# Robotic lawn mower with lidar and charging dock

**Who needs it**
- A garden brand that sells online to owners of family lawns who don't want to lay a boundary wire.
- Uncut edges, dirty sensors and parcels damaged on the way cause most returns.

**Volume**
- 60,000 a year.

**Mowing**
- Cuts at least 200 mm wide. Height is set from the phone, at least from 35 to 60 mm.
- On one side, leaves no more than 60 mm uncut beside a wall, measured from the mower's widest point.
- Drives at 0.35 m/s or more and climbs 45 % on dry grass.
- Mows for 1.5 h per charge at 60 W average, on an 18 V battery.

**Size and mass**
- Mower: at most 750 x 500 x 310 mm and 18 kg.
- Dock: at most 900 x 550 x 350 mm. Both together: at most 22 kg.

**Environment**
- The owner hoses the mower down (IPX6). The dock stands in the rain.
- The lidar's dome stays usable without regular wiping.

**Safety**
- IEC 60335-2-107. One push stops the mower. Blades stand still within 2 s of a stop, lift or tilt.
- A collision at full speed leaves no damage.

**Delivery and use**
- One carton, contents at most 900 mm long, safe in 500 mm drops.
- Arrives assembled; the owner anchors the dock and plugs it in.
- The owner changes blades and battery with a screwdriver.

**Given parts**
- Lidar: 65 x 65 mm base, 65 mm high, four M3 threads on 48 x 36 mm, view 360 x 59 degrees.
- A forward camera.
- Mains adaptor: 21 V, 3 A, 5.5 x 2.1 mm plug.

**Maker**
- An appliance maker with its own assembly lines, and regular suppliers for machined, sheet, cast, moulded, rubber, wire and sintered parts, finishing, electronics and drives.

The designer's answer:

**What the lawn asks**

1. **Loads.** A slope of 45 % is 24 degrees. At the 18 kg limit the mower needs 18 x 9.81 x 0.41 = 72 N to climb, and about 24 N more to roll through grass (taken as 0.15 of the wheel load). On two wheels of 100 mm radius that is 4.8 N m each. As the worst push against a stump I take 130 N, about three quarters of the weight; the driven wheels carry only part of it and can hardly push harder.

**Where the wheels and the lidar go**

2. **Two driven wheels at the rear, two casters at the nose.** Uphill, weight moves to the rear, where the grip is needed; front drive would lose it there. Four driven wheels would grip better, but a drive wheel weighs about 2.3 kg by estimate, and two more in place of the casters would pass 18 kg.

3. **Lidar low in the nose.** Standing on the deck, its 65 mm would bring the 273 mm mower to 338 mm. Sunk there up to its dome, it would take the room of display and stop key. In the nose it shares a finned plate with the camera, and slides under the dock's hood. The price is a body that hides the view to the rear below about 20 degrees.

**Keeping a hosed mower dry**

4. **A sealed hull inside loose covers.** Sealing the outer skin would mean sealing lid, key and lidar opening too. Instead, a tub and an inner cover of PA6-GF30 close on a 4 mm silicone sponge cord, squeezed by 1.2 mm with 14 screws. The three drive and blade motors, lidar and camera plug into five sealed M12 sockets. Shell, rear cover and bumper can then have open gaps.

5. **Motors inside the wheels.** A gearmotor in the hull would need a turning shaft through its wall. A hub motor needs only a cable, which leaves through the hollow fixed axle. The motor gives 0.28 N m; a reducer of 28.75:1 at about 81 % efficiency makes that 6.5 N m, against 4.8 needed. The reducer is rated at 8 N m. Steel plates clamp the axle's flats, so the plastic tub isn't squeezed between them.

**Reaching the edge**

6. **The disc swings out.** A centred disc of 110 mm radius leaves 222 - 110 = 112 mm uncut. A sideways slide would need a long slot in the hull. An arm with 110 mm between pivot and spindle, swung by 35 degrees, moves the disc 66 mm left, and its 18 mm shaft passes one round wiper seal. The same seal lets the shaft rise and fall by 40 mm.

7. **Height and shift hold without current.** A Tr8 x 2 screw at 120 rpm lifts at 4 mm/s with 100 N. A worm gearmotor of 1.2 N m turns the arm through 18 and 60 teeth, which gives 3.4 N m after losses. Screw and worm both lock themselves.

8. **Three light blades that swing away.** At 2,200 rpm the tips run at 25 m/s, and each 2.5 g blade pulls on its screw with about 12 N. The motor drives the disc directly with 0.28 N m, or 65 W. A shield carries a comb that ends 7 mm under the blades, and a side bar 38 mm over the ground guards the disc when it is out.

**Meeting furniture and people**

9. **A bumper with 14 mm of travel.** At 0.4 m/s the mower carries 0.5 x 16.3 x 0.4² = 1.3 J. Two springs of 2.1 N/mm, preloaded by 5 mm, take about 0.7 J. The drives must brake the rest, and their own rotors, after the switches open. The bumper leads the shell by 15 mm, so a wall doesn't reach the shell.

10. **One red key that also opens the lid.** Pressing its back moves two magnets toward two separate switches. Its toe lifts the lid off its magnets, and a leaf spring raises it to the hand. The stop signal sets a latch that only the start key clears.

11. **Lift and tilt.** The caster stems slide down by 12 mm when the nose is raised. Both must hang before the mower counts as lifted, or every hole would stop it. A tilt sensor covers lifting by the rear handle. It must let 24 degrees of slope pass, though, so the handle needs a pull switch on the stop latch to catch a slow lift. How the handle gives way to work it, and how its lead enters the sealed hull, has to be worked out. A slow lift by the rear cover's edge escapes that switch; whether the standard lets this pass must be checked. The brief wants every lift to stop the blades, so the drive wheels need a lift sensor of their own.

**A dock that also cleans**

12. **Nose-first parking.** Rails guide the mower in. Two sprung bronze contacts meet plates at the nose's corners, where the hood shelters them. A brush under the hood sweeps the dome on the way in and out. Eight holes take ground anchors.

**Power and cables**

13. The 18 V, 6 Ah pack sits low behind a hatch with four screws. Most cables run inside the hull. The blade motor's cable hangs in a loop that lift and shift draw out.

**Making**
- Shell, rear cover, bumper and dock tower: moulded ASA, which stands sunlight; walls mostly 3.5 mm, inside corners rounded, faces drafted.
- Tub, inner cover, carriage, rims: moulded PA6-GF30 for stiffness. Dock plate: PP-GF30.
- Hub cases, cutter arm and heat sink: die-cast A380, which carries heat away. The arm's bores are machined in one holding, and each hub half's bearing seat in one with the fit that joins the halves, so that they line up.
- Shafts: turned stainless steel. Clamps and lift plates: stamped steel. Shift gears: sintered. Caster stems: bent rod.
- Bought: motors, reducers, bearings, seals, sockets, battery, lidar, camera, display, brush and screws.

**Assembly**
- Build hubs, casters, lift, cutter and panel apart.
- Put sockets, pivot seal and lift into the tub. Push the cutter's shaft up through the seal and secure its gear.
- Fit casters and hubs from below, then boards and sensors.
- Lay the cord, screw the inner cover down, and fit lidar, handle and rear cover.
- Fit key, lid, light guide and shell, then bumper, side guard and, last, the battery.
- Service from below: the blade screws and the battery hatch need only a cross-head screwdriver.

**Check against the brief**
- Not yet in the model below: the handle's pull switch, the drive wheels' lift sensor, the blade motor's relay and, against stumps and stones, the steel comb and shield, the shift's clutch and its stronger end stops, and stronger caster stems. All of them hold up its release.
- Volume: moulds and dies suit 60,000 a year, one every 2 minutes over 2,000 hours; their cycle times and the lines' pace have to be worked out.
- Cut: met, 220 mm wide (at least 200) and 30 to 70 mm high (35 to 60), set by phone over Wi-Fi or Bluetooth.
- Edge: met on the left, 222 - 176 = 46 mm of 60 allowed.
- Speed: met, 38 rpm on 100 mm radius is 0.40 m/s, against 0.35.
- Slope: torque met; grip to be tested.
- Running time: 18 V x 6 Ah / 60 W = 1.8 h. Cells of 2.5 Ah would give 18 x 5 / 60 = 1.5 h, with no reserve, and ageing or the way home would miss it. The pack's cells of 3 Ah leave a sixth for both together. Thick grass can take 65 W for the blades alone. To be tested.
- Size: met; mower about 673 x 444 x 273 mm of 750 x 500 x 310, dock 778 x 490 x 316 mm of 900 x 550 x 350.
- Mass: as drawn 16.3 kg of 18, and 19.6 kg of 22 together. Comb and shield in equally thick steel add about 0.9 kg; what the other changes add has to be worked out.
- Water: IPX6, and rain on the dock, to be tested.
- Clean dome: to be tested.
- One push: met, the pressed key gives 35 mT at switches that open at 18, and either sets the latch.
- Stop within 2 s: missed if the electric brake fails, and on a slow lift by the handle or by the rear cover's edge, which takes the drive wheels' lift sensor to catch. The controller aims at 0.5 s, and hardware cuts the blade's driver after 0.75 s. There is no friction brake, so a failed electric brake leaves the disc coasting. A relay that closes without the controller must then short the blade motor's windings; whether it stops the disc in the 1.25 s left has to be worked out from their resistance and inductance. To be tested, with the rest of the standard.
- Collision: missed at low stumps and stones; at the bumper to be tested; stopping the geared rotors within the last 11 mm is the hard part.
- Carton: 796 mm long with the mower parked in its dock, so length met (900 allowed); drops to be tested. With 3 Ah cells the pack holds 18 x 6 = 108 Wh, over the 100 Wh that the simpler transport rules allow, so the carton ships as class 9 dangerous goods.
- Arrives assembled, anchored and plugged in by the owner: met.
- Blades and battery: met. The hatch screws cut their thread in plastic, which wears with use; how many battery changes it bears has to be worked out.
- Given parts: lidar, camera and adaptor plug fit; the lidar's rear view is partly hidden, and whether the mower can back out of its dock without it has to be worked out.
- Weak spots: a stump too low for the bumper meets the comb. One tooth yields at about 12 N, and a glancing hit can pass the shift drive's 6 N m peak. A push of 130 N opens the comb toward the blades, and a hit at full speed is harder: stopping 1.3 J within the 3.5 mm between them takes up to 2 x 1.3 / 0.0035 = 740 N. Comb and shield must be of steel, sized for that hit, and arm and lift must be reckoned for it too. The shift needs a clutch that slips below 6 N m, and end stops that bear the hits toward them, where no clutch can slip. A caster stem caught on a stone comes close to its yield; it needs stronger rod, sized for a hit at full speed.

design.py (build123d, millimetres) builds the pieces and their assembly, and ends with product, the parts list, where each made piece names the folder of its shop programs. Its other words: bodies: what moves as one, the first standing still; joins: how the copies of a body hold; joints: a tree, each at 0 in the pose drawn; stops: copies that meet at the end of a range; couples: gears, screws, belts and cables; followers: pushed along until they touch; springs: their two ends; cables: drawn only; order: each copy with the way it comes from, and how far; show: about six seconds of the product at work; bends: pressed aside as the other moves; yearly: how many are made in a year; spec: the ratings, loads, sizes and flows of such a product; drives: what moves each axis; tools: tool points with their payload. Part 1 of 4:

FILE: design.py
"""Robotic lawn mower with lidar, standing in its charging dock. x points to the rear from the drive axle, y to the mower's right."""

from bisect import bisect
from functools import cache
from math import acos, atan2, cos, degrees, hypot, pi, radians, sin, sqrt, tan

from build123d import *


# ---------------------------------------------------------------- Drafted features and lofts

CUT, KEEP = Mode.SUBTRACT, Mode.INTERSECT
FOOT = (Align.CENTER, Align.CENTER, Align.MIN)
SIDE = Plane.XZ  # a side view: x to the right, z up; its normal points to -y
END = Plane.YZ  # a view from the rear: y to the right, z up; its normal points to +x


def both(half):
    """A list of (x, y, ...) and its mirror image across the mower's middle."""
    return [*half, *((p[0], -p[1], *p[2:]) for p in reversed(half) if p[1])]


def polar(r, angle):
    return r * cos(radians(angle)), r * sin(radians(angle))


def ring(r, count, start=0):
    return [polar(r, start + 360 * k / count) for k in range(count)]


def oblong(x0, x1, y0, y1, r=0):
    return [(x0, y0, r), (x1, y0, r), (x1, y1, r), (x0, y1, r)]


def outline(corners, z=0, inset=0):
    """The closed outline through corners (x, y, radius) at height z, moved inward by inset."""
    at = [Vector(c[0], c[1], z) for c in corners]
    hand = 1 if sum(at[k - 1].cross(at[k]).Z for k in range(len(at))) > 0 else -1
    bends = []
    for k, c in enumerate(corners):
        come, go = (at[k] - at[k - 1]).normalized(), (at[(k + 1) % len(at)] - at[k]).normalized()
        way = 1 if come.cross(go).Z > 0 else -1
        half = acos(max(-1, min(1, come.dot(go)))) / 2
        inward = (go - come).normalized()
        tip = at[k] + inward * (way * hand * inset / cos(half))
        r = max(c[2] - way * hand * inset, 0.3) if len(c) > 2 and c[2] else 0
        bends.append((tip - come * (r * tan(half)), tip + inward * (r / cos(half) - r), tip + go * (r * tan(half))) if r else (tip,))
    edges = []
    for k, bend in enumerate(bends):
        edges += [Edge.make_three_point_arc(*bend)] if len(bend) == 3 else []
        edges.append(Edge.make_line(bend[-1], bends[(k + 1) % len(bends)][0]))
    return Wire(edges)


def faceted(*sections):
    """A body with flat faces through sections, each a list of corners."""
    walls = [[low[k - 1], low[k], high[k], high[k - 1]] for low, high in zip(sections, sections[1:]) for k in range(len(low))]
    return Solid(Shell([Face(Wire.make_polygon(corners)) for corners in (sections[0], *walls, sections[-1])])).fix()


def stack(corners, levels):
    """A body over one outline, through levels (z, inset)."""
    outlines = [outline(corners, z, inset) for z, inset in levels]
    if any(len(c) > 2 and c[2] for c in corners):
        return Solid.make_loft(outlines, ruled=True)
    return faceted(*([edge @ 0 for edge in wire.edges()] for wire in outlines))


def prism(corners, z0, z1, inset=0, draft=1):
    """An outline at z0, drawn to z1 and narrowing that way by its draft."""
    if not draft:
        return Solid.extrude(Face(outline(corners, z0, inset)), (0, 0, z1 - z0))
    return stack(corners, [(z0, inset), (z1, inset + abs(z1 - z0) * tan(radians(draft)))])


def across(corners, y0, y1, inset=0, draft=0):
    """A side view's outline (x, z, radius), drawn from y0 to y1."""
    return SIDE * prism(corners, -y0, -y1, inset, draft)


def along(corners, x0, x1, inset=0, draft=0):
    """A rear view's outline (y, z, radius), drawn from x0 to x1."""
    return END * prism(corners, x0, x1, inset, draft)


def block(x0, x1, y0, y1, z0, z1, r=0, draft=0):
    return prism(oblong(min(x0, x1), max(x0, x1), min(y0, y1), max(y0, y1), r), z0, z1, 0, draft)


def rod(start, end, d, draft=0):
    """A round post, pin or hole of diameter d at its start, narrowing by its draft."""
    way = Vector(end) - Vector(start)
    plane = Plane(Vector(start), z_dir=way)
    if not draft:
        return Solid.make_cylinder(d / 2, way.length, plane)
    return Solid.make_cone(d / 2, d / 2 - way.length * tan(radians(draft)), way.length, plane)


def posts(spots, d, z0, z1, draft=1):
    return [rod((p[0], p[1], z0), (p[0], p[1], z1), d, draft) for p in spots]


def turned(profile):
    """A half section (r, z, radius), revolved about z."""
    if any(len(c) > 2 for c in profile):
        return Solid.revolve(SIDE * Face(outline(profile)), 360, Axis.Z)
    return Solid.revolve(Face(Wire.make_polygon([(r, 0, z) for r, z in profile])), 360, Axis.Z)


def corners_of(body, where):
    """The edges in which two faces meet at an angle, and whose middle passes the test where."""
    normals = {}
    for face in body.faces():
        for edge in face.edges():
            if where(edge @ 0.5):
                normals.setdefault(edge, []).append(face.normal_at(edge @ 0.5))
    return [edge for edge, ways in normals.items() if ways[0].get_angle(ways[-1]) > 35]


def rounded(body, r, where):
    return body.fillet(r, corners_of(body, where))


def level(*heights):
    return lambda p: any(abs(p.Z - z) < 0.01 for z in heights)


def over(z):
    return lambda p: p.Z > z


def between(rows, x):
    """The row at x, on smooth curves through the given rows that never overshoot them."""
    k = min(max(bisect([r[0] for r in rows], x) - 1, 0), len(rows) - 2)
    rate = lambda i: [(b - a) / (rows[i + 1][0] - rows[i][0]) for a, b in zip(rows[i], rows[i + 1])]
    slope = lambda i: [2 * p * q / (p + q) if p * q > 0 else 0 for p, q in zip(rate(max(i - 1, 0)), rate(min(i, len(rows) - 2)))]
    h = rows[k + 1][0] - rows[k][0]
    t = (x - rows[k][0]) / h
    return [(1 + 2 * t) * (1 - t) ** 2 * a + t * (1 - t) ** 2 * h * p + t * t * (3 - 2 * t) * b + t * t * (t - 1) * h * q for a, b, p, q in zip(rows[k], rows[k + 1], slope(k), slope(k + 1))]


def sunk(curve, at, wall):
    """The points of the section curve(at), moved within its plane so that they lie one wall under the lofted surface."""
    points, before, after = curve(at), curve(at - 0.5), curve(at + 0.5)
    moved = []
    for k, p in enumerate(points):
        run = (points[min(k + 1, len(points) - 1)] - points[max(k - 1, 0)]).normalized()
        flat = (points[1] - points[0]).cross(points[-1] - points[0]).normalized()
        inward, ahead = flat.cross(run), after[k] - before[k]
        moved.append(p + inward * (wall * hypot(1, ahead.dot(inward) / ahead.dot(flat))))
    return moved


def smooth(points):
    return Edge.make_spline(points, parameters=list(range(len(points))))


def closed(*edges):
    """Curves that follow each other, closed by a straight line."""
    return Wire([*edges, Edge.make_line(edges[-1] @ 1, edges[0] @ 0)])


def flip(shape):
    return shape.mirror(Plane.XZ)


def face_up(x, y, z, turn=0):
    """The place of a part that stands upright, or of a screw that is driven downward."""
    return Location((x, y, z), (0, 0, turn))


def face_down(x, y, z, turn=0):
    return Location((x, y, z), (0, 0, turn)) * Rot(180, 0, 0)


def facing(at, way):
    return Plane(at, z_dir=way).location


def screw_bosses(spots, d, root, tip):
    """Bosses for thread-forming screws of size d."""
    return posts(spots, 2 * d + 1, root, tip, 0.6)


def pilots(spots, d, mouth, end):
    return posts(spots, 0.8 * d, mouth, end, 0.55)


def gear_outline(teeth, first, count, phase):
    """Involute teeth of module gear_module, numbers first to first + count - 1; tooth 0 points along phase."""
    pitch_r = gear_module * teeth / 2
    base_r, tip_r, root_r = pitch_r * cos(radians(20)), pitch_r + gear_module, pitch_r - 1.25 * gear_module
    roll = lambda r: degrees(tan(acos(base_r / r)) - acos(base_r / r)) if r > base_r else 0
    half = lambda r: degrees((pi * gear_module / 4 - gear_backlash / 4) / pitch_r) + roll(pitch_r) - roll(r)
    radii = [root_r + (tip_r - root_r) * k / 4 for k in range(5)]
    flanks = []
    for k in range(first, first + count):
        middle = phase + 360 * k / teeth
        flanks += [[polar(r, middle - half(r)) for r in radii], [polar(r, middle + half(r)) for r in reversed(radii)]]
    edges = []
    for k, flank in enumerate(flanks):
        edges += [Edge.make_line(flanks[k - 1][-1], flank[0])] if k else []
        edges.append(Edge.make_spline([Vector(p) for p in flank]))
    return edges

# ---------------------------------------------------------------- Sizes of the outside

ground = 12  # the dock plate's running surface
wall, thin_wall = 3.5, 2.5
corner_r, thin_corner_r = 1.5, 1.2  # the inside corners between such walls
wheel_r, wheel_w, wheel_y = 100, 52, 203  # over the lugs; wheel_y is the tyre's outer face
axle_z = ground + wheel_r

# Shell: x, crown height, half width and height of the deck's crease, half width of the flank, height where the flank stands upright
shell_rows = [
    (-518, 178, 26, 177, 70, 159), (-510, 185, 38, 183, 96, 157), (-495, 193, 46, 190, 113, 155), (-450, 211, 62, 207, 143, 150),
    (-400, 228, 76, 223, 168, 146), (-345, 242, 88, 236, 191, 142), (-280, 253, 100, 247, 209, 137), (-200, 260, 109, 253, 218, 132),
    (-100, 264, 114, 256, 221, 128), (0, 263, 118, 259, 220, 128), (95, 258, 120, 256, 216, 128)]
shell_stations = [-518, -513, -505, -492, -474, -452, -426, -396, -362, -325, -285, -245, -205, -165, -120, -75, -30, 15, 55, 95]
shell_fullness, shell_shoulder, shell_draft, shell_bevel = 0.7, 13, 1, (4, 2.2)  # the bevel's width and depth
shell_hem = [(-560, 167), (-420, 167, 400), (-264, 177, 22), (-158, 72, 34)]  # the lower edge from the side: brow, then wing
wing_tip, arch_x, arch_z = (-6, 76, 17), -86, 209
wing_edge = [(-71, 178, 70), (arch_x, 205, 10), (arch_x, arch_z)]
deck_edge = both([(arch_x, 260), (arch_x, 184, 11), (20, 158, 300), (75, 131, 42), (86, 0, 900)])  # in plan, round the wheel openings
deck_opening = both([(-367, 0, 60), (-346, 59, 60), (-262, 95.5, 150), (-75, 92.5, 300), (-8.4, 90, 30), (-2.6, 0, 600)])
nose_opening = oblong(-512, -400, -38.5, 38.5, 13)
shell_ribs = (-385, -290, -215, -130)
shell_screws = [(-330, 175, 180), (-170, 189, 199)]  # x, y and the height of the lug
shell_pegs = both([(42, 82)])

# The crowns of lid and stop key: x, height in the middle, fall at 75 to the side
lid_crown = ((-350, 254, 16), (-300, 268, 15), (-260, 276, 15), (-200, 282.5, 16), (-140, 284, 16), (-75, 280, 12), (0, 273, 9))
key_crown = ((-105, 264, 11), (-70, 282, 11), (-35, 285, 10.5), (0, 273, 3))
lid_plan = both([(-40, 90.5), (-240, 92, 200), (-322, 54, 60), (-342, 0, 60)])
lid_rim, lid_edge, lid_bevel, lid_end = 251, 255, 1.8, -78.5  # the bevel runs in 1.8 for each 1 that it rises
lid_axis, lid_swing, lid_arm_y, lid_arm_w, lid_pin = (-362, 227), 85, 20, 12, (5, 60)
lid_screws, lid_foot_z, lid_latch = both([(-305, lid_arm_y), (-290, lid_arm_y)]), 254, (-94, 0)
lid_foot_t, lid_tail, lid_lug_y = 6, (20, 3), 28.2  # the tail's length, and how far its face lies from the pin
leaf_at, leaf_size, leaf_foot, leaf_rise, leaf_holes = (-112, -40, 250), (66, 12, 0.4), 20, 3, [(-6, 0), (-15, 0)]  # the spring that lifts the freed lid
key_rim, key_edge, key_front, key_draft, trim_w = 256, 267, -74.5, 1, 3
key_plan = both([(key_front, 90), (-11.5, 88, 28), (-6, 0, 600)])
key_axis, key_swing, key_lug_y, key_pin = (-64, 250), 6, 40, (4, 90)
key_springs, key_magnets = both([(-24, 48)]), both([(-22, 8)])
toe_tip, toe_y, toe_w, toe_z, toe_t = -100, 20, 16, 250, 2.2  # the key's toe reaches under the lid and lifts it off its magnets
guide_foot = both([(-200, 94), (-262, 94.5, 150), (-345.3, 58.4, 60), (-366, 0, 60)])
guide_crest = both([(-200, 92.8), (-241, 93.2, 150), (-325, 56, 60), (-348, 0, 60)])
guide_z, guide_end = (233.5, 240, 252), -225  # skirt, foot and crest
guide_screws = both([(-282, 92), (-245, 102)])
bezel_plan, bezel_front_z, bezel_slope = oblong(-509, -401, -37.5, 37.5, 12), 197, 16

# Rear cover: y, then its distance from the axle at each of rear_angles
rear_angles = [0, 18, 33, 45, 58, 74, 90, 120]
rear_rows = [
    (0, 128, 129, 140, 148, 150, 132, 126, 138), (60, 127, 128, 138, 146, 149, 132, 126, 138), (105, 124, 125, 133, 140, 144, 130, 125, 135),
    (135, 117, 118, 122, 125, 127, 123, 120, 125), (155, 113, 113, 114, 115, 115, 114, 114, 114), (175, 111, 111, 111, 111, 111, 111, 111, 111),
    (225, 109, 109, 109, 109, 109, 109, 109, 109)]
rear_stations = [0, 30, 60, 85, 105, 120, 135, 150, 165, 180, 195, 210, 225]
rear_hem, rear_knee, rear_front, rear_side = 90, 125, -42, 191  # under the knee the arches stand upright, and their edges lean 3 degrees
rear_side_view = [(rear_front + 6, rear_hem), (230, rear_hem), (230, 330), (rear_front - 8.5, 330)]
rear_end_view = [(y, z) for z, y in both([(rear_hem, rear_side - 1.5), (rear_knee, rear_side + 0.4), (330, rear_side + 2.7)])]
rear_band = both([(rear_front - 8, 169), (20, 153, 300), (73, 128, 39), (82, 0, 900)])
handle_notch = [(-129, 80), (129, 80), (92, 126, 14), (-92, 126, 14)]
rear_screws, rear_seat_z = both([(-20, 108), (42, 50)]), 230
grille_half = 103
grille_plan = both([(84, 0, 900), (79, grille_half, 2), (106, grille_half, 2), (114, 0, 600)])
grille_bars, grille_pitch = 21, 9.9
grille_lip_z = 199  # the rear cover's lip under the bars ends in a land
grille_sill_z = 197.5  # so does the frame behind that lip
lens_face = [(-143, 186.5, 1.5), (-136, 176, 3), (136, 176, 3), (143, 186.5, 1.5)]
lens_bevel = 0.8
sign_fields, sign_pitch, sign_z = 8, 20.5, (145, 166)
handle_plan, handle_z = both([(30, 110, 6), (136, 92, 24), (140, 0, 500)]), (72, 102)
handle_grip = both([(10, 78), (120, 72, 14), (122, 0, 500)])
handle_screws = both([(42, 92), (68, 88)])

bumper_plan = both([(-533, 131, 100), (-415, 200, 120), (-150, 209)])  # it leads the shell's nose by more than its stroke
bumper_hem, bumper_top, bumper_draft = 79, 120, 3
bumper_face = [(-560, bumper_hem), (-216, bumper_hem, 10), (-183, 93), (-187, 159), (-248, 159), (-333, bumper_top, 50), (-560, bumper_top)]
flutes, flute_slope, flute_first, flute_step = 11, 24, (-252, 150), (5, -5.7)  # the deep end of the top flute, and from one to the next
skirt_hem = [(-560, 66), (-355, 66, 4), (-342, 53, 6), (-228, 55, 10), (-178, 79)]
skirt_top = [(-178, 95.1), (-216, bumper_hem, 10), (-560, bumper_hem)]
skirt_panel, panel_proud = [(-379, 89), (-335, 45), (-150, 45), (-150, 100), (-379, 100)], 0.6  # the raised field on each flank
insert_foot = both([(-528, 129, 90), (-470, 163.5, 100), (-413, 195, 100), (-300, 199.5, 300), (-200, 202)])
insert_crest = both([(-523, 78, 40), (-476, 132, 70), (-386, 169, 200), (-291, 183, 200), (-200, 184)])
insert_top, insert_ribs, insert_screws, insert_seat_z, insert_dive = 148, 13, [(-502, 105), (-331, 187)], 118, -316
insert_land, insert_hem = 1.2, 125  # the thickness of the crest's inner edge, and the height of the lower edge behind the bumper
insert_level_x, insert_fall = -260, 3  # the crest has its full height here, and falls toward the nose by this angle, clear of the tub over the stroke
guard_x, guard_y, guard_z, guard_deep = (-400, -96), -192, (50, 65), 7  # the bar beside the disc, on the side to which it shifts
guard_legs, guard_leg_w, guard_foot_y = (-283, -171), 30, -148
guard_screws = [(x + dx, -160) for x in guard_legs for dx in (-7, 7)]

tread_r, rim_r, cover_r, cap_r, cap_y = 91.5, 80, 85.5, 22, 210
lugs, lug_phase, fan_phase = 20, 12.5, 46.5
gate_room = 0.6  # left free for a gate's scar, as between the tyre and the rim's flange or the cover's foot
flange_r = cover_r - gate_room
cap_corner_r = 0.7  # at the roots of the cap's hooks
cap_hole_r, cap_grip = 20.5, 200.5  # the bore of the cover's collar, and its end, behind which the hooks catch
hook_t, hook_arc, hook_barb, hook_lead = 1.1, 20, 0.4, 2.2  # four hooks, each so many degrees wide
tyre_stretch = 1.7  # the tyre's bore is moulded 2 % under the rim
fan_grooves = [74, 74, 74, 62, 38, 31, 31, 31, 38, 62, 74, 74]  # how far out each of the twelve grooves of a fifth runs

# Dock tower, from its foot to the tip of the hood: the front edge (x, z, half width), the back edge likewise, the cover's crown
tower_z = 28
tower_rows = [
    (0, -541, tower_z, 161, -645, tower_z, 187, 5), (1, -538, 90, 152, -627, 90, 178, 5), (2, -535, 150, 144, -609, 150, 169, 5),
    (3, -532.5, 195, 139, -592, 205, 162, 6), (4, -528, 218, 136, -576, 245, 155, 6), (5, -515, 232, 131, -552, 264, 146, 7),
    (6, -492, 240, 122, -515, 276, 132, 9), (7, -455, 253, 104, -470, 288, 113, 9), (8, -415, 267, 83, -420, 300, 88, 7),
    (9, -385, 277.5, 64, -382, 310.5, 66, 3), (10, -369, 283, 46, -362, 315, 50, 1)]
tower_seam = [(-638.5, tower_z + 2.3), (-571, 247, 50), (-470, 281, 400), (-350, 309)]
cover_flare = 0.06
tower_grooves, tower_groove_z = (15, 23, 31), (46, 155)  # from the back edge
tower_screws = both([(-622, 140), (-570, 125)])
hood_screws = both([(-441, 9)]) + [(-408, 0)]
back_screws = [(y, z) for z in (70, 175) for y in (-60, 60)]
back_seat_x, jack_at, tower_gate = -570, (-628, 0, 60), (-548, 0)
holder_plan, holder_top = [(-458, -37), (-340, -38.2), (-340, 38.2), (-458, 37)], 298
brush_place = Location((-415, 0, 265.2), (0, -19.3, 0))
brush_r, brush_back, brush_tip, brush_corner, bristle = 33, -37, 39, 12, 33
wiper_x, wiper_r, wiper_arc, wiper = -36.3, 22.5, 70, 37  # a curved row behind the docked lidar, as long as its dome is high
target_spots = [(-533.5, 102, 208), (-539.5, 112, 111)]  # x, y and z of the upper and the lower target
target_size = (33, 22)
contact_y, contact_z, contact_tip, contact_slot = 99, 172, -513, (3.2, 44.6)  # the tip where the docked mower holds it
contact_stem, contact_head, contact_lean = 28, (9, 42), 6
contact_t, contact_bend_r, contact_root, contact_kink_z, contact_kink = 0.8, 2.4, -550, 95, 3
contact_leaf, contact_foot, contact_holes = (4, 22), 33, [(-7, 13), (-19, 13), (-28, 13)]  # two screws, then the lead
dock_board_at, dock_board_size = (-552, 0, 120), (70, 50)
plate_plan = both([(-656, 196, 20), (-530, 245, 60), (30, 245, 400), (122, 224, 24)])
plate_rows = [(-670, 18), (-615, 18), (-545, ground), (-75, ground), (-45, 9), (15, 9), (130, 6.5)]  # x, height of the running surface
plate_flat_y, plate_edge_z = 214, 6
plinth_plan = both([(-541, 161, 9), (-645, 187, 5), (-654, 0, 1300)])
rail_plan, rail_z = [(-463, 156, 5), (-254, 156, 24), (-214, 199, 5), (-200, 190, 5), (-246, 139, 40), (-463, 139, 5)], 31
peg_holes = both([(-585, 205), (-262, 185), (72, 182)]) + both([(-400, 45)])
plate_ribs_x, plate_ribs_y = range(-502, 111, 34), [s * y for y in (15, 45, 80, 116, 185, 212) for s in (-1, 1)]
grip_pitch, grip_w, grip_long = 20.3, 5.5, 37
grip_ribs = [(k, 181) for k in range(-2, 3)] + [(4, 187), (5, 192)] + [(k, 138) for k in range(1, 4)] + [(4, 143), (5, 148)]  # row, middle in y
grip_x, grip_stub = 9.5, (3, 199, 10)  # the stub beside the peg hole: row, middle in y, length

# ---------------------------------------------------------------- Sizes of the inside

hull_plan = both([(-510, 76, 36), (-466, 122, 70), (-380, 158, 200), (-290, 174, 200), (-128, 176, 14), (-106, 124, 14), (84, 124, 30)])
floor_z, joint_z, seal_z, seal_h, seal_squeeze = 126, 148, 141, 4, 1.2
inside_z = floor_z + wall
tub_ribs_x, tub_ribs_y, rib_z = (-440, -364, -306, -250, -150), [(-520, -270, 66), (-375, -100, 132), (-106, 90, 88)], 136
keel_plan, keel_z = oblong(-96, 76, -62, 62, 12), 52
well_plan, well_z = oblong(-277, -173, -116, 50, 24), 157
bay_plan, bay_z = oblong(-50, 58, -40, 40, 5), 103
battery_size, battery_at, battery_lead = (104, 76, 46), (4, 0, 54), (-38, 0)
plug_size = (8, 20, 14)  # the battery's connector, under its flange
hatch_plan, hatch_screws, gasket_t = oblong(-62, 70, -58, 58, 8), both([(-30, 51), (38, 51)]), 2
gasket_sheet, pad_size = 3, (70, 60, 4)
cover_drop, cover_z, panel_z = 14, 222, 244  # the inner cover lies cover_drop under the shell, and no higher than cover_z beside the panel
cover_corner_r = 2  # inside, between its top and its walls
panel_plan = both([(-305, 42, 10), (-255, 80, 30), (-2, 80, 20)])
lidar_bay, lidar_bay_z = oblong(-540, -377, -58, 58, 6), 157
hinge_bay, hinge_bay_z = oblong(-392, -312, -38, 38, 4), 190
cover_wells = both([(-452, 92), (-352, 128), (-250, 150), (-150, 152), (-55, 101), (58, 98)])
nose_screws = both([(-492, 22)])
charge_bay, charge_z, charge_t = [(-530, 70, 4), (-476, 70, 4), (-476, 130, 4), (-530, 130, 4)], 162, 1.5
charge_screws, charge_lead = [(-494, 79), (-484, 92)], (-484, 79)
charge_plan = [(-479, 74, 2), (-479, 102, 2), (-519, 106, 1.5), (-519, 102, 1), (-517, contact_y + 0.6, 1), (contact_tip, contact_y + 0.6),
               (contact_tip, contact_y - 9, 3), (-500, 74, 2)]  # an ear leads the dock's blade in, and the edge behind it pushes the blade back
lamp_spots = both([(-336, 50)])
rain_at, rain_z, vent_spots = (77, 0), 212, both([(18, 96)])  # rain falls on the sensor through the grille

lidar_x, sink_z, sink_t = -438, 172, 4
sink_screws, lidar_screws = both([(-484, 50), (-412, 50)]), both([(lidar_x - 24, 18), (lidar_x + 24, 18)])
bezel_screws, camera_screws, camera_z = both([(-450, 44)]), both([(-488, 20)]), 187
display_x, knob_x, panel_board_z = -258, -185, 230
panel_keys, panel_screws = both([(knob_x - 16, 32), (knob_x + 16, 32)]), both([(knob_x - 33, 43), (knob_x + 33, 43)])
panel_board_size, board_t, sounder_at = (80, 100), 1.6, (knob_x + 30, 0)
main_board_at, main_board_size = (-225, -33, 168), (130, 170)
main_screws = [(main_board_at[0] + x, main_board_at[1] + y) for x in (-47, 47) for y in (-62.5, 0, 62.5)]
main_props = [(-208, 39), (-238, 39), (-222, -104)]  # under the sockets that lie far from a screw
computer_at, computer_screws = (-335, 0, 138), both([(-364, 40), (-306, 40)])
modem_at, modem_screws = (-215, 105, 138), [(-251, 105), (-179, 105)]
hall_reach, hall_drop = 12, 6.5  # from its screw to its sensing face
stop_sensor_z = panel_z - 12  # the key's magnets give 35 mT there when it is pressed, and 9 when it is up
bond = 0.05  # the glue line round a bearing, bush, seal or magnet in a moulding
magnet_seat, pin_grip = 6 + 2 * bond, 0.09  # a hinge pin's knurled end stands higher still, and cuts into its lug

caster_x, caster_y, caster_r, caster_w, caster_trail, stem_d = -410, 116, 40, 36, 26, 7.94  # the stem is of 5/16 in rod, and slides in its bearings
stem_bend_z, stem_reach, stem_bend_r, caster_drop = 100, 30, 10, 12  # a drop switch opens after 9
caster_bearing_z, caster_ear = (118, 138), 24
stem_top = caster_bearing_z[1] + 7 + caster_drop + 8  # over the bearing, the drop and the collar
caster_cap_z = stem_top + 8
bumper_travel, mount_z = 14, 122.4  # the switches open after 3; in the rest the motors and the springs stop the mower from 0.4 m/s
front_mount, side_mount = oblong(-512, -459, -60, 60, 6), oblong(-353, -319, 145, 176, 5)
mount_corner_r = 1  # at their feet and under their tops
side_relief = (165, 108, 3.5)  # inboard of this y and under this z the side mounts make room for caster and cutter; the lean of its edges
bumper_screws, bump_spots = both([(-470, 49), (-329, 154)]), both([(-472, 20)])
bumper_magnets = [(x + 2.5, y) for x, y in bump_spots]  # at rest already past the middle of its switch, so that a short push opens it
bumper_spring_y, bumper_spring_x, bumper_spring_z = 33, (-508, -476), 120.2
spring_tab = (9, 3, 3)  # the tub's seat for a spring: length, thickness, and the height of its ramp

# Hub motor, measured outward along the axle
axle_end, axle_flats, axle_af, carrier_af = 92, (95, 121), 12, 12.4
drive_af = carrier_af - 0.15  # the axle's flats slide into the carrier
seat_flat = (axle_end - 1, axle_flats[1])  # the upper flat runs out at the axle's end
axle_slot, axle_slot_w, liner_size = (141.5, 151.5), 6, (0.9, 4.5)  # the liner's wall and height
clamp_y, clamp_t = sum(axle_flats) / 2, 4  # the flats are clamped between two steel plates; the upper one, the seat, is screwed to the tub
clamp_plan, clamp_holes = oblong(-17, 17, -12.8, 12.8, 3), [(x, y) for x in (-9.8, 9.8) for y in (-6, 6)]  # 0.4 narrower than its flat is long
seat_plan, seat_holes = oblong(-35, 35, -22, 13, 3), [(x, y) for x in (-28, 28) for y in (-15, 6)]
hub_face, hub_joint, hub_seat, hub_end = 125, 142, 147, 202.5
hub_flange_r, hub_bolt_r, hub_bore, hub_r = 66, 60, 100, 54
hub_seal_z, inner_bearing_z, stator_z, rotor_bearing_z, reducer_z, outer_bearing_z = 127, 132, 152, 166, 172, 192
# Reducer: two like stages in one ring. The first carrier turns the second sun, the second carrier is fast on the axle, and the ring drives the wheel
reducer_module, sun_teeth, planet_teeth = 0.6, 33, 57
ring_teeth = sun_teeth + 2 * planet_teeth
stage_ratio = ring_teeth / sun_teeth
hub_ratio = (1 + stage_ratio) ** 2 - 1
stage_z, ring_top = ((175, 179.5), (182.5, 188)), outer_bearing_z - 1  # the planets' faces
inner_seat, outer_seat = 15.99, 13.99  # radii; N7, as the outer rings turn
rotor_seat = 11.995  # radius; M6
k5 = 0.003  # on the radius of a shaft under a bearing
ring_d, ring_pegs, web_z, wheel_cover_bolt_r = 98, ring(46.1, 3), 187, 70
peg_d, peg_hole = 3.6, 4.3  # the bore alone centres the ring gear, and its pegs stand clear in their holes

# Cutter, drawn fully raised and centred
cut_r, cut_heights = 110, (30, 70)
lift_travel, blade_z = cut_heights[1] - cut_heights[0], ground + cut_heights[1]
spindle, pivot = (-222, 0), (-117, -33)
shift_swing = round(2 * degrees(atan2(-pivot[1], pivot[0] - spindle[0])))  # to the mirror image: 66 to the left
blade_r, blade_size, disc_r, disc_z, disc_top = 85, (35, 18, 0.6), 96, blade_z + 1, 92
disc_screw_r, shield_r, shield_t = 14, 116, 2.5
comb_teeth, comb_w, comb_z = 60, 4, blade_z - 7  # the shield ends in a comb under the blades' plane, with gaps of 8
arm_z, arm_t, arm_boss_z, cup_screw_r, cup_r, cup_top = 101, 4, 122, 47, 40, 146
spindle_seal_z, spindle_bearing_z, spindle_bore, blade_stator_z = 104, (109, 129), 22.03, 120
cup_screws, cross_pin_z = ring(cup_screw_r, 3, 40), 117
carriage_z, pivot_bearing_z, gear_z, gear_t = 211, (186, 207), 219, 6
pivot_r, pivot_lead = 7.49, (8.3, 3)  # the shaft slides into its bearings; a cone of this radius and height leads it into the wiper seal
gear_module, gear_backlash, sector_teeth, pinion_teeth, pinion_bore = 1, 0.15, 60, 18, (6.04, 5.54)
pinion_at = (pivot[0], pivot[1] + gear_module * (sector_teeth + pinion_teeth) / 2)
shift_screws = [(pinion_at[0] + x, pinion_at[1] + y) for x in (-9, 9) for y in (-9, 24)]
sector_magnet_r = 16
lift_x, rod_spread, lift_plate_z, lift_plate_t, bridge_z, lead = -76, 28, 139, 3, 218, 2
rod_spots, lead_screw_at = [(lift_x, pivot[1] + s * rod_spread) for s in (-1, 1)], (lift_x, pivot[1])
lift_plate_plan, bridge_plan = oblong(lift_x - 14, lift_x + 14, -87, 79, 4), oblong(lift_x - 8, lift_x + 8, rod_spots[0][1] - 8, rod_spots[1][1] + 8, 4)
lift_plate_screws = [(lift_x + x, y) for x in (-7, 7) for y in (-80, 72)]
lift_motor_screws, nut_screws = ([(lift_x, pivot[1] + s * r) for s in (-1, 1)] for r in (8.5, 8))
lift_sensor_at = (lift_x + 3, pivot[1] - 16)
bush_z = (lift_plate_z + lift_plate_t + lift_travel, bridge_z - 10)
bridge_forks = (-39, -30, -21)  # y of the inner cover's ribs that hold the bridge

# Sealed M12 sockets in the hull, so that motors, lidar and camera plug in from outside
motor_sockets, sensor_sockets = both([(-46, -76)]) + [(-135, 60)], both([(-389, -46)])  # left hub, right hub, blade; lidar, camera
socket_d, socket_flange, plug_out, plug_reach = 16, 4, 14, 20  # the plug's cable lies plug_out from the wall, and leaves it plug_reach from its axis
blade_plug_aim, blade_loop = 135, (34, 134)  # the blade motor's plug points ahead and outward; the width and the y of its cable's loop, which lift and shift draw out
camera_lead, rain_lead = (-488, 8), (18, 0)
cover_gate, sprue_d, key_lug_top = (-44, 0), 6, key_axis[1] + 4.5  # under the stop key; the sprue is cut off level with the key's lugs

key_seat_z, key_press_z = 264, panel_z + (key_magnets[0][0] + 4.7 - key_axis[0]) * tan(radians(key_swing))
key_spring, bumper_spring = (8, 0.7, key_seat_z - panel_z), (11, 1.2, bumper_spring_x[1] - bumper_spring_x[0])  # outside, wire, fitted length
window_x = bezel_plan[0][0] + 1


# Where the plugs stand on the boards
main_plugs = {
    "left hub": (-169, -105), "battery": (-169, -87), "lift home": (-168, -72), "shift home": (-168, -60), "lift": (-168, 0), "blade": (-169, 19), "right hub": (-169, 40),
    "shift": (-201, 45), "stop a": (-215, 45), "stop b": (-226, 45), "rain": (-236, 45), "modem": (-248, 45), "right drop": (-277, 45), "right bump": (-283, 31),
    "charge minus": (-282, 17), "computer": (-282, -5), "left bump": (-283, -56), "charge plus": (-282, -72), "left drop": (-283, -100), "panel": (-215, -111)}
panel_plugs = {"main": (-219, -28), "display": (-219, 0), "left lamp": (-203, -44), "right lamp": (-203, 44)}
dock_plugs = {"supply": (0, 104), "plus": (-17, 136), "minus": (17, 136)}

# ---------------------------------------------------------------- The skin


def shell_curve(x):
    """The shell's section at x, from the foot of the right flank over the deck to the foot of the left one."""
    _, crown, deck_y, deck_z, flank_y, flank_z = between(shell_rows, x)
    top, low = Vector(x, deck_y, deck_z), Vector(x, flank_y, flank_z)
    lean = tan(radians(shell_draft))
    corner_z = deck_z - (flank_y - deck_y) * tan(radians(shell_shoulder)) * min(1, (deck_z - flank_z) / 50)
    corner = Vector(x, flank_y - lean * (corner_z - flank_z), corner_z)
    shoulder = Edge.make_bezier(low, low + (corner - low) * shell_fullness, top + (corner - top) * shell_fullness, top)
    right = [low + Vector(0, lean * drop, -drop) for drop in (90, 58, 33, 14)] + [shoulder @ (k / 10) for k in range(11)]
    deck = [Vector(x, deck_y * k / 3, crown - (crown - deck_z) * (k / 3) ** 2) for k in (2, 1, 0, -1, -2)]
    return right + deck + [Vector(x, -p.Y, p.Z) for p in reversed(right)]


@cache
def shell_body(depth=0):
    sections = []
    for x in [shell_stations[0] + depth, *shell_stations[1:-1], shell_stations[-1] + depth]:
        points = sunk(shell_curve, x, depth)
        points[0], points[-1] = (p - Vector(0, 0, depth) for p in (points[0], points[-1]))
        sections.append(closed(smooth(points[:15]), smooth(points[14:21]), smooth(points[20:])))
    return Solid.make_loft(sections)


@cache
def crown_body(rows, depth=0):
    sections = []
    for x in range(rows[0][0], rows[-1][0] + 1, 35):
        _, top, fall = between(rows, x)
        arch = Edge.make_three_point_arc(*((x, y, top - depth - fall * (y / 75) ** 2) for y in (-100, 0, 100)))
        sections.append(closed(Edge.make_line((x, -100, 200), arch @ 0), arch, Edge.make_line(arch @ 1, (x, 100, 200))))
    return Solid.make_loft(sections)


def rear_curve(y):
    """The rear cover's section at y, from its foot over the wheel to the front."""
    radii = between([(-r[0], *r[1:]) for r in rear_rows[:0:-1]] + rear_rows, y)[1:]
    table = list(zip(rear_angles, radii))
    arc = [polar(between(table, a)[1], a) for a in range(0, rear_angles[-1] + 1, 6)]
    return [Vector(radii[0] + drop / 30, y, axle_z - drop) for drop in (39, 26, 13)] + [Vector(x, y, axle_z + z) for x, z in arc]


@cache
def rear_body(depth=0):
    sections = []
    for y in [-y for y in rear_stations[:0:-1]] + rear_stations:
        points = sunk(rear_curve, y + (y == rear_stations[-1]) * depth - (y == -rear_stations[-1]) * depth, depth)
        corner = Vector(points[-1].X - 2 * depth, points[-1].Y, points[0].Z - depth)
        sections.append(closed(smooth(points), Edge.make_line(points[-1], corner)))
    return Solid.make_loft(sections)


def tower_section(step, depth, flare=0):
    _, fx, fz, fw, bx, bz, bw, crown = between(tower_rows, step)
    front, back = Vector(fx, 0, fz), Vector(bx, 0, bz - (step < 0.1) * depth / 3)  # the floor falls toward the back, for draft
    deep = (back - front).length
    plane = Plane(front, x_dir=back - front, z_dir=(back - front).cross(Vector(0, 1, 0)))
    fw, bw = (bw - 1.7 + flare * max(1, 1.3 * (step - 7)) * deep, bw - 1.7) if flare else (fw, bw)
    corners = both([(0, fw, 9), (deep, bw, 4.5), (deep + 2 * crown, 0, 0.75 * (bw - 6) ** 2 / (2 * crown))])
    return Wire([Edge.make_bezier(e @ 0, e @ 0 + (e % 0) * (0.34 * e.length), e @ 1 - (e % 1) * (0.34 * e.length), e @ 1) for e in (plane * outline(corners, 0, depth)).edges()])


@cache
def tower_body(depth=0, flare=0):
    """With flare, the flanks open toward the front: the hollow of the cover."""
    last = tower_rows[-1][0]
    steps = [depth / 62, *(k / 3 for k in range(1, 3 * last - 1)), last - depth / 17]
    return Solid.make_loft([tower_section(s, depth, flare) for s in steps])


def hem_cut(inset=0):
    """All that lies under the shell's lower edge and behind its wings."""
    return across([*shell_hem, wing_tip, *wing_edge, (200, arch_z), (200, 0), (-560, 0)], -300, 300, inset)


def lid_body(depth=0):
    """An upright rim, a bevel and a crown."""
    knee, rise = lid_edge - 0.6 * depth, 26 / lid_bevel
    levels = [(lid_rim - depth, depth), (knee, depth + 0.2), (knee + rise, depth + 26), (295, depth + 26.5)]
    return (stack(lid_plan, levels) & crown_body(lid_crown, depth)) & prism(oblong(-400, lid_end, -120, 120), 240, 300, depth, 0.6)


def key_body(depth=0):
    return prism(key_plan, key_rim - depth, 295, depth, key_draft) & crown_body(key_crown, depth)


def behind_seam(inset=0):
    """The side of the dock tower's seam on which its cover lies."""
    return across([*tower_seam, (-350, 400), (-750, 400), (-750, tower_seam[0][1])], -300, 300, inset)


@cache
def hull_body(depth=0):
    """The inner cover's skin: upright walls under a top that follows the shell."""
    side = [(-600, 100), (-600, cover_z), (62, cover_z, 10), (100, cover_z - 34), (100, 100)]
    walls = prism(hull_plan, seal_z + seal_h - seal_squeeze - depth, 240, 0.9 * depth, 1.5)
    return (walls & shell_body(depth).moved(Pos(0, 0, -cover_drop))) & across(side, -200, 200, depth)


def plate_body(depth=0):
    sections = [Wire.make_polygon([(x, y, z - depth) for y, z in ((-250, -5), (-250, min(top - 1, plate_edge_z)), (-plate_flat_y, top), (plate_flat_y, top), (250, min(top - 1, plate_edge_z)), (250, -5))])
                for x, top in plate_rows]
    return Solid.make_loft(sections, ruled=True) & prism(plate_plan, -depth, 30, depth, 2)


def plate_height(x):
    (x0, z0), (x1, z1) = next(pair for pair in zip(plate_rows, plate_rows[1:]) if x <= pair[1][0])
    return z0 + (z1 - z0) * (x - x0) / (x1 - x0)


# ---------------------------------------------------------------- Covers


def rim_bevel(rim, steps=170):
    """The cutter of the bevel along rim, which lies on the shell's skin; it runs out at both ends."""
    (wide, deep), faces, sections = shell_bevel, shell_body().faces(), []
    for k in range(steps + 1):
        at, run = rim @ (k / steps), (rim @ min((k + 0.7) / steps, 1) - rim @ max((k - 0.7) / steps, 0)).normalized()
        out = min(faces, key=lambda f: f.distance_to(at)).normal_at(at)
        cut = run.cross(Vector(0, 0, 1) if at.Z > arch_z else Vector(0, 1, 0)).cross(run)  # across the wall, along its cut edge
        at += out * (deep + 0.3) * max(0, 1 - min(k, steps - k) / 4) ** 2
        toe, heel = at - cut * (deep / cut.dot(out)), at + out.cross(run) * (wide if (rim @ 0).Y < 0 else -wide)
        sections.append(Wire.make_polygon([toe + (toe - heel) * 0.5, heel + (heel - toe) * 0.4, toe + (toe - heel) * 0.5 + out * 7]))
    return Solid.make_loft(sections)


def make_shell():
    with BuildPart() as ribs:
        add([block(x - 1.2, x + 1.2, -200, 200, 266, 196, draft=0.55) for x in shell_ribs])
        add(shell_body(wall + 6), mode=CUT)
    with BuildPart() as room:
        add(shell_body(wall))
        add([ribs.part] + [post for x, y, z in shell_screws for post in posts(both([(x, y)]), 8.4, z + 36, z, 0.6)] + posts(shell_pegs, 7, 262, 234, 0.6), mode=CUT)
    with BuildPart() as shell:
        add(shell_body())
        add([hem_cut(), prism([*deck_edge, (200, -260), (200, 260)], arch_z - 2, 300, draft=0)], mode=CUT)
        rim = [e for e in shell.edges() if (e @ 0.5).X > arch_x - 1 and (e @ 0.5).Z > 100 and shell_body().shell().distance_to(e @ 0.5) < 0.02]
        add([rim_bevel(Wire(rim)), prism(deck_opening, 220, 280, draft=0), prism(nose_opening, 172, 240, draft=0)], mode=CUT)
        add(room.part, mode=CUT)
        add([hole for x, y, z in shell_screws for hole in pilots(both([(x, y)]), 3.5, z, z + 11)] + posts(shell_pegs, 3.2, 234, 256, 0.6), mode=CUT)
    return shell.part


leaf_top = leaf_at[2] + leaf_size[2] + (toe_y + 0.6 - leaf_at[1]) * tan(radians(leaf_rise))
leaf_screws = [(leaf_at[0], leaf_at[1] + x) for x, _ in leaf_holes]


def make_lid():
    rib = lambda x0, x1, y, z: block(x0, x1, y - 0.6, y + 0.6, z, 285, draft=-0.55)
    with BuildPart() as bosses:
        add(screw_bosses(lid_screws, 2.9, 275, lid_foot_z) + posts([lid_latch], 10.6, 285, panel_z + 3, 0.6))
        add([rib(-314, -248, s * lid_arm_y, lid_foot_z) & across([(-320, 250), (-286, 250), (-246, 274), (-246, 290), (-320, 290)], -40, 40) for s in (-1, 1)])
        add(rib(-120, -92, toe_y, toe_z + 0.3) - block(-125, -103, 0, 40, 240, leaf_top))  # the seat of the leaf spring and of the key's toe
        add(crown_body(lid_crown, thin_wall / 2), mode=KEEP)
    with BuildPart() as seam:
        add(prism(lid_plan, 255, 290, 23, 0))
        add(prism(lid_plan, 255, 290, 24.2, 0), mode=CUT)
        add(crown_body(lid_crown, 0.5), mode=CUT)
    with BuildPart() as lid:
        add(lid_body())
        add(rounded(lid_body(thin_wall), thin_corner_r, lambda p: lid_rim < p.Z < lid_edge or (p.X > lid_end - wall and p.Z > 275)), mode=CUT)  # round inside, along the rim and under the back edge
        add(bosses.part)
        add(seam.part, mode=CUT)
        add(pilots(lid_screws, 2.9, lid_foot_z, lid_foot_z + 7.4) + posts([lid_latch], magnet_seat, panel_z + 3, panel_z + 6, 0) + posts([lid_latch], 5, panel_z + 6, 276, 0.6), mode=CUT)
    return lid.part


def make_lid_arm():
    """A swan neck about the hinge pin, drawn along z."""
    foot, inner, outer, half, (tail, face) = lid_foot_z - lid_axis[1], 42, 47.5, lid_arm_w / 2, lid_tail
    drawn = lambda *corners: prism(corners, -half, half, draft=0.9)
    with BuildPart() as arm:
        add(turned([(inner, -half), (outer, -half), (outer - 0.19, half), (inner + 0.19, half)]) & drawn((0, 0), polar(70, -49), (70, foot - 1), (0, foot - 1)))
        add([drawn((38, foot - lid_foot_t), (79, foot - lid_foot_t), (79, foot), (33, foot)), rod((0, 0, -half), (0, 0, half), 10.6, 0.9),
             drawn((-3, -3), polar(15, -74), polar(45, -50), polar(46, -48), polar(44, -37), polar(38, -43.6), polar(14, -52), (3, -2)),
             drawn((0, -face), (0, 4), (-tail, -0.5), (-tail, -face))])  # the tail stops the open lid
        add([rod((x - lid_axis[0], foot - lid_foot_t - 1, 0), (x - lid_axis[0], foot + 1, 0), 3.3) for x, y in lid_screws[:2]], mode=CUT)
        add(rod((0, 0, lid_arm_w), (0, 0, -lid_arm_w), lid_pin[0] + 0.5, 0.55), mode=CUT)
    return arm.part


def kinked(foot, length, thick, angle):
    """The side view of a strip that lies flat up to x = 0 and then rises at an angle."""
    tip = polar(length, angle)
    return [(-foot, 0), (0, 0), tip, tuple(a + b for a, b in zip(tip, polar(thick, angle + 90))), (0, thick), (-foot, thick)]


def leaf_plan():
    length, width, _ = leaf_size
    return both([(-leaf_foot, width / 2, 2), (length, width / 2, 5)])


def make_lid_spring():
    length, width, thick = leaf_size
    with BuildPart() as leaf:
        add(across(kinked(leaf_foot, length + 1, thick, leaf_rise), -width, width))
        add(prism(leaf_plan(), 0, 10, draft=0), mode=KEEP)
        add(posts(leaf_holes, 3.2, 0, thick, 0), mode=CUT)
    return leaf.part


def key_lug(y):
    x, z = key_axis
    return prism(oblong(x - 5.5, x + 5.5, y - 1.7, y + 1.7), 285, z - 4, draft=0.6)


def key_toe():
    back, low = key_front + thin_wall, toe_z - toe_t
    return across([(toe_tip, low), (back, low, 2), (back, key_rim), (key_front, key_rim), (key_front, toe_z, 1), (toe_tip, toe_z)], toe_y - toe_w / 2, toe_y + toe_w / 2)


def make_stop_key():
    with BuildPart() as bosses:
        add([key_lug(s * key_lug_y) for s in (-1, 1)] + posts(key_magnets, 10.2, 285, key_press_z, 0.6))
        add(posts(key_springs, 9.6, 285, key_seat_z, 0.6) + posts(key_springs, 6, key_seat_z, 257, 0.6))
        add(crown_body(key_crown, thin_wall / 2), mode=KEEP)
    with BuildPart() as key:
        add(key_body())
        fillet([e for e in max(key.faces(), key=lambda f: f.center().Z).edges() if e.center().X > key_front + 3], 2)
        add([prism(oblong(-12, -5.3 - abs(y) * 0.058, y - 1, y + 1), key_rim, key_edge - y * y / 900, draft=2) for y in range(-60, 61, 4)])  # fine ribs on its back
        add(block(-9, 2, -12, 12, key_rim, 259.2, 1.5, 1))  # rises against the shell
        add(rounded(key_body(thin_wall), thin_corner_r, over(key_rim)), mode=CUT)
        add([bosses.part, key_toe()])
        add(posts(key_magnets, magnet_seat, key_press_z, key_press_z + 3, 0) + posts(key_magnets, 5, key_press_z + 3, 277, 0.6) + posts(key_springs, 3, 257, 273, 0.6), mode=CUT)
        add(rod((key_axis[0], -60, key_axis[1]), (key_axis[0], 60, key_axis[1]), 4.25), mode=CUT)
    return key.part


def make_key_trim():
    with BuildPart() as trim:
        lean = (295 - key_rim) * tan(radians(key_draft))
        add(across([(key_front - trim_w, key_rim), (key_front - 0.05, key_rim), (key_front - 0.05 + lean, 295), (key_front - trim_w + lean, 295)], -key_plan[0][1], key_plan[0][1]))
        add(crown_body(tuple((x, *between(lid_crown, lid_end)[1:]) for x in (-105, 0)), -0.3), mode=KEEP)
    return trim.part


def guide_body(depth=0):
    skirt, foot, crest = guide_z
    return Solid.make_loft([outline(guide_foot, skirt - depth, depth - 0.15), outline(guide_foot, foot - 0.6 * depth, depth), outline(guide_crest, crest - 1.1 * depth, 0.7 * depth - 1.5)], ruled=True)


def guide_ends(grow=0):
    """What lies behind the light guide; its ends lean, for the mould."""
    return block(guide_end - 1 - grow, 0, -120, 120, 260, 220, draft=3.5)


def make_light_guide():
    with BuildPart() as guide:
        add(guide_body())
        add([block(x - 5, x + 5, y + (5 if y > 0 else -5), y * 0.8, guide_z[0], guide_z[0] + thin_wall, 2) for x, y in guide_screws])
        add(guide_body(thin_wall), mode=CUT)
        add([prism(guide_crest, 230, 260, -0.65, 0.8), guide_ends()], mode=CUT)
        add(posts(guide_screws, 3.3, 230, 240, 0), mode=CUT)
    return guide.part


def bezel_body(depth=0):
    x0, rise = bezel_plan[0][0], tan(radians(bezel_slope))
    side = [(x0 - 20, 100), (x0 - 20, bezel_front_z - 20 * rise), (x0 + 140, bezel_front_z + 140 * rise), (x0 + 140, 100)]
    return prism(bezel_plan, sink_z + sink_t - depth, 240, depth, 0.6) & across(side, -60, 60, depth)


def make_lidar_bezel():
    seat = sink_z + sink_t
    with BuildPart() as bezel:
        add(bezel_body())
        fillet(max(bezel.faces().filter_by(GeomType.PLANE), key=lambda f: f.normal_at().Z).edges(), 3)
        add([block(x - 5, x + 5, y * 0.7, y + (5 if y > 0 else -5), seat, seat + thin_wall, 2) for x, y in bezel_screws])
        add(rounded(bezel_body(2.2), 1.1, over(seat)), mode=CUT)
        add(posts([(lidar_x, 0)], 43.5, 200, 240, 0) + posts(bezel_screws, 3.3, seat, seat + 5, 0), mode=CUT)
        add(along([(-8, seat - 1), (8, seat - 1), (6, 197, 4), (-6, 197, 4)], -410, -395), mode=CUT)  # the lidar's cable
        add([rod((-520, 0, camera_z), (-500, 0, camera_z), 10), rod((-520, 0, camera_z), (window_x, 0, camera_z), 14.1)], mode=CUT)
    return bezel.part


def sign_field(k):
    y = (k - (sign_fields - 1) / 2) * sign_pitch
    return along(oblong(y - 9, y + 9, *sign_z, 2.5), 100, 140)


def make_rear_cover():
    with BuildPart() as band:
        add(prism(rear_band, 205, 262, 0, 0.6))
        add(prism(rear_band, 262, 204, 2.7, 0.6), mode=CUT)
        add(shell_body(wall + 0.4), mode=KEEP)
        add(rear_body(wall / 2), mode=CUT)
    with BuildPart() as recesses:
        add([along(lens_face, 80, 140), block(80, 140, -3, 3, lens_face[1][1] - 0.4, lens_face[0][1])])  # with room for the scar of the lens's gate
        add(rear_body(1.2), mode=CUT)
    with BuildPart() as signs:
        add([sign_field(k) for k in range(sign_fields)])
        add(rear_body(0.5), mode=CUT)
    with BuildPart() as seats:
        add(posts(rear_screws, 13, 240, rear_seat_z, 3))
        add(rear_body(wall / 2), mode=KEEP)
    with BuildPart() as cover:
        add(rear_body())
        add(rear_body(wall), mode=CUT)
        add(band.part)
        add(across(rear_side_view, -260, 260) & along(rear_end_view, -100, 240), mode=KEEP)
        fillet(corners_of(cover.part, lambda p: p.X > rear_front + 5 and band.part.is_inside(p, 0.01) and rear_body().is_inside(p, 0.01)), corner_r)
        add(seats.part)
        add([recesses.part, signs.part], mode=CUT)
        add([along(handle_notch, 60, 200), prism(grille_plan, 180, 250, draft=0), block(95, 125, -grille_half, grille_half, grille_lip_z, 215), prism(panel_plan, 215, 245, -6, 0)], mode=CUT)
        add(posts(rear_screws, 8, 245, rear_seat_z + wall, 2) + posts(rear_screws, 4, 225, 240, 0) + posts(shell_pegs, 7.8, 228, 245, 0), mode=CUT)
    return cover.part


def make_grille():
    end_bar = (grille_bars - 1) / 2 * grille_pitch
    with BuildPart() as bars:
        add([block(70, 120, y - 2.1, y + 2.1, 186, 250, draft=0.7) for y in ((k - (grille_bars - 1) / 2) * grille_pitch for k in range(grille_bars))])
        add(prism(grille_plan, 186, 250, 0.3, 0.7), mode=KEEP)
        add(rear_body(-2), mode=KEEP)
    with BuildPart() as grille:
        add(prism(grille_plan, 185, 250, -4.5, 0.7))
        add(prism(grille_plan, 250, 184, 2.2, 0.7), mode=CUT)
        add(block(100, 125, -end_bar, end_bar, grille_sill_z, 205), mode=CUT)
        add(rear_body(wall + 0.06), mode=KEEP)
        add(bars.part)
        add(rear_body(wall + 2.4), mode=CUT)
    return grille.part


def make_rear_lens():
    with BuildPart() as lens:
        add(along(lens_face, 80, 140, 0.25))
        add(rear_body(-0.9), mode=KEEP)
        add(rear_body(1.12), mode=CUT)
        chamfer(max(lens.faces(), key=lambda face: face.center().X).edges(), lens_bevel)
    return lens.part


def handle_opening(grow=0):
    return prism(handle_grip, handle_z[1] + 2, handle_z[0] - 4, -grow, 2)

def handle_body(depth=0):
    low, top = handle_z
    return stack(handle_plan, [(low - depth, depth), (top - 3 - 0.4 * depth, 4 + depth), (top - depth, 6.5 + 0.6 * depth)]) - handle_opening(depth)


def make_handle():
    with BuildPart() as handle:
        add(handle_body())
        add(rounded(handle_body(wall), corner_r, lambda p: level(handle_z[1] - wall)(p) and handle_opening(wall).is_inside(p, 0.01)), mode=CUT)
        add(posts(handle_screws, 4.6, handle_z[1] - 5, handle_z[1], 0), mode=CUT)
    return handle.part


def flank_y(x, z):
    """The bumper's flat flank."""
    (x0, y0, _), (x1, y1) = bumper_plan[1:3]
    return y0 + (y1 - y0) * (x - x0) / (x1 - x0) - (z - bumper_hem) * tan(radians(bumper_draft))


def flute(k):
    """A slanted groove that fades out toward the front."""
    x, z = flute_first[0] + k * flute_step[0], flute_first[1] + k * flute_step[1]
    run = min((z - bumper_hem - 3) / tan(radians(flute_slope)), x + 385)
    cut = lambda x, z, deep: Wire.make_polygon([(x, flank_y(x, z) + 0.6, z + 3.6), (x, flank_y(x, z) - deep, z + 1.2), (x, flank_y(x, z) + 0.6, z - 3.6)])
    slope = tan(radians(flute_slope))
    return Solid.make_loft([cut(x - run, z - run * slope, 0.15), cut(x - 4, z - 4 * slope, 1.4), cut(x, z, -0.3)], ruled=True)


def make_bumper():
    with BuildPart() as bumper:
        add(prism(bumper_plan, bumper_hem, 160, 0, bumper_draft))
        add(prism(bumper_plan, bumper_hem, 160, wall, bumper_draft), mode=CUT)
        add(across(bumper_face, -300, 300), mode=KEEP)
        grooves = [flute(k) for k in range(flutes)]
        add(grooves + [flip(g) for g in grooves], mode=CUT)
    return bumper.part


def falling(shape, z):
    """A level of the inserts, tilted toward the nose by its share of the crest's fall."""
    return shape.rotate(Axis((insert_level_x, 0, z), (0, -1, 0)), insert_fall * (z - bumper_top) / (insert_top - bumper_top))


def insert_outline(share, z, inset):
    return falling(outline([[a + (b - a) * share for a, b in zip(foot, crest)] for foot, crest in zip(insert_foot, insert_crest)], z, inset), z)


def insert_room(inset=0, through=False):
    """What lies under the insert, up to the land of its crest; with through, also the opening inside that land."""
    step = 2 / (insert_top - bumper_top)
    crest = lambda rise, flare: Pos(0, 0, rise) * insert_outline(1 + step, insert_top, inset - flare)
    return Solid.make_loft([insert_outline(-step, bumper_top - 2, inset), crest(-insert_land, 0)] + [crest(2, 0.2)] * through, ruled=True)


def rising_edge(side):
    """What lies under the bumper's edge where that begins to rise, which the insert follows, and under the insert's hem behind the bumper."""
    return (across(bumper_face, side * 192, side * 260) & block(-350, insert_dive, -260, 260, 100, 170)) + block(insert_dive, 0, side * 192, side * 260, 100, insert_hem)


@cache
def ribbed_insert():
    rise, levels = (insert_top - bumper_top - 1.5) / insert_ribs, [insert_outline(0, bumper_top, -2.9)]
    for k in range(insert_ribs):
        z = bumper_top + 1.5 + (k + 1) * rise
        levels += [insert_outline((k + 0.3) / insert_ribs, z, -2.9), insert_outline((k + 1) / insert_ribs, z - 0.5, -2.9)]
    body = Solid.make_loft(levels[:-1], ruled=True)
    with BuildPart() as bosses:
        add(screw_bosses(insert_screws, 3.5, insert_top, insert_seat_z))
        add(insert_room(-1.2) + block(-540, -200, 0, 200, 100, bumper_top - 1), mode=KEEP)
    with BuildPart() as insert:
        add(body)
        add(block(-540, -238, 62, 220, 100, 160), mode=KEEP)
        add(insert_room(through=True), mode=CUT)
        add(bosses.part)
        add([rising_edge(1), block(insert_dive, -200, 150, 220, 100, 170) - prism(bumper_plan, bumper_hem, 171, wall + 0.3, bumper_draft)], mode=CUT)  # it runs on behind the bumper
        add([pilot & (insert_room(-0.4) + block(-540, -200, 0, 200, 100, bumper_top - 1)) for pilot in pilots(insert_screws, 3.5, insert_seat_z, insert_top)], mode=CUT)
    return insert.part


def make_right_insert():
    return ribbed_insert()


def make_left_insert():
    with BuildPart() as insert:
        add(mirror(ribbed_insert(), Plane.XZ, mode=Mode.PRIVATE))
    return insert.part


def mount_towers(depth=0):
    """The hollow towers of the bumper skirt, which hang on the tub and carry the inserts."""
    low, plans = skirt_hem[0][1] - bool(depth), [front_mount, side_mount, [(x, -y, r) for x, y, r in side_mount]]
    towers = [stack(plan, [(low, depth - 1), (mount_z + wall - 1.2 * depth, depth)]) for plan in plans]
    return towers + posts(both(insert_screws), 15 - 2 * depth, low, insert_seat_z - depth * wall / thin_wall, 1)


def side_reliefs():
    y, z, lean = side_relief
    return [block(-365, -305, s * 130, s * y, skirt_hem[0][1] - 2, z, draft=lean) for s in (-1, 1)]


def spring_troughs(grow=0):
    """A pocket holds each spring squeezed while the bumper is fitted; the tub's tab comes down behind it, in a slot."""
    (x0, x1), r, (long, thick, ramp), top = bumper_spring_x, bumper_spring[0] / 2, spring_tab, mount_z + wall - grow
    pocket = lambda y: prism(oblong(x0 - 0.1, x1 + 1.5, y - r - 0.3, y + r + 0.3), top, bumper_spring_z - r - 0.1 - grow, -grow, 0.6)
    slot = lambda y: prism(oblong(x1 - bumper_travel - 1, x1 + long + 1, y - thick / 2 - 0.7, y + thick / 2 + 0.7), top, bumper_spring_z - r - ramp - 0.7 - grow, -grow, 0.6)
    return [pocket(y) + slot(y) for y in (-bumper_spring_y, bumper_spring_y)]


def skirt_room(inset=0):
    return stack(bumper_plan, [(45, wall + 0.3 + inset), (skirt_hem[0][1] + 1.5, wall + 0.6 + inset), (100, wall - 0.6 + inset)])


def gate_notch(grow=0):
    """Room in the skirt's rim for the scar of the bumper's gate."""
    return block(-600, bumper_plan[0][0] + 8, -5 - grow, 5 + grow, bumper_hem + 1, bumper_hem - gate_room - grow, draft=10)


def make_bumper_skirt():
    low, room, towers, hollows = skirt_hem[0][1], skirt_room(), mount_towers(), mount_towers(thin_wall)
    on_floor, ceiling = level(low + wall), level(mount_z + wall - 1.2 * thin_wall)
    outside = lambda proud: stack(bumper_plan, [(45, 1.2 - proud), (100, -0.7 - proud)])
    with BuildPart() as floors:
        add([prism(both([(-540, 125), (-492, 118, 10), (-487, 70, 8), (-470, 59)]), low, low + wall, draft=0)]
            + [block(-357, -315, s * 155, s * 220, low, low + wall, 5) for s in (-1, 1)])
        add(skirt_room(-1), mode=KEEP)
    with BuildPart() as locators:  # ribs that centre the bumper for welding
        add([block(-540, -524, y - 1, y + 1, low + 1, bumper_hem + 5, draft=0.6) for y in (-66, 66)] + [block(-345, -343, s * 193.5, s * 220, low + 1, bumper_hem + 5, draft=0.6) for s in (-1, 1)])
        add(block(-600, 0, -250, 250, bumper_hem - 0.5, 100) - prism(bumper_plan, bumper_hem - 1, 100, wall + 0.1, bumper_draft), mode=CUT)
        add(skirt_room(-1), mode=KEEP)
    with BuildPart() as skirt:
        add([outside(0), outside(panel_proud) & across(skirt_panel, -300, 300)])
        add(room, mode=CUT)
        add(across(skirt_hem + skirt_top, -300, 300) - gate_notch(), mode=KEEP)
        add(floors.part)
        fillet(corners_of(skirt.part, lambda p: on_floor(p) and room.shell().distance_to(p) < 0.01), corner_r)
        add(towers)
        fillet(corners_of(skirt.part, lambda p: on_floor(p) and any(tower.is_inside(p, 0.01) for tower in towers)), mount_corner_r)
        add(locators.part)
        add([rounded(hollow.cut(*spring_troughs(2)), mount_corner_r, ceiling) for hollow in hollows[:3]] + hollows[3:] + spring_troughs() + side_reliefs(), mode=CUT)
        with BuildSketch(Plane.XY.offset(mount_z - 1)):
            for x, y in bumper_screws:  # the front slots guide and stop the bumper, the side ones only carry it
                with Locations((x - bumper_travel / 2, y)):
                    SlotOverall(*((bumper_travel + 8, 8.6) if x == bumper_screws[0][0] else (bumper_travel + 8.6, 9.6)))
            with Locations(bumper_magnets):
                Circle(magnet_seat / 2)
        extrude(amount=6, mode=CUT)
        add(posts(both(insert_screws), 4, insert_seat_z - 5, insert_seat_z, 0), mode=CUT)
    return skirt.part
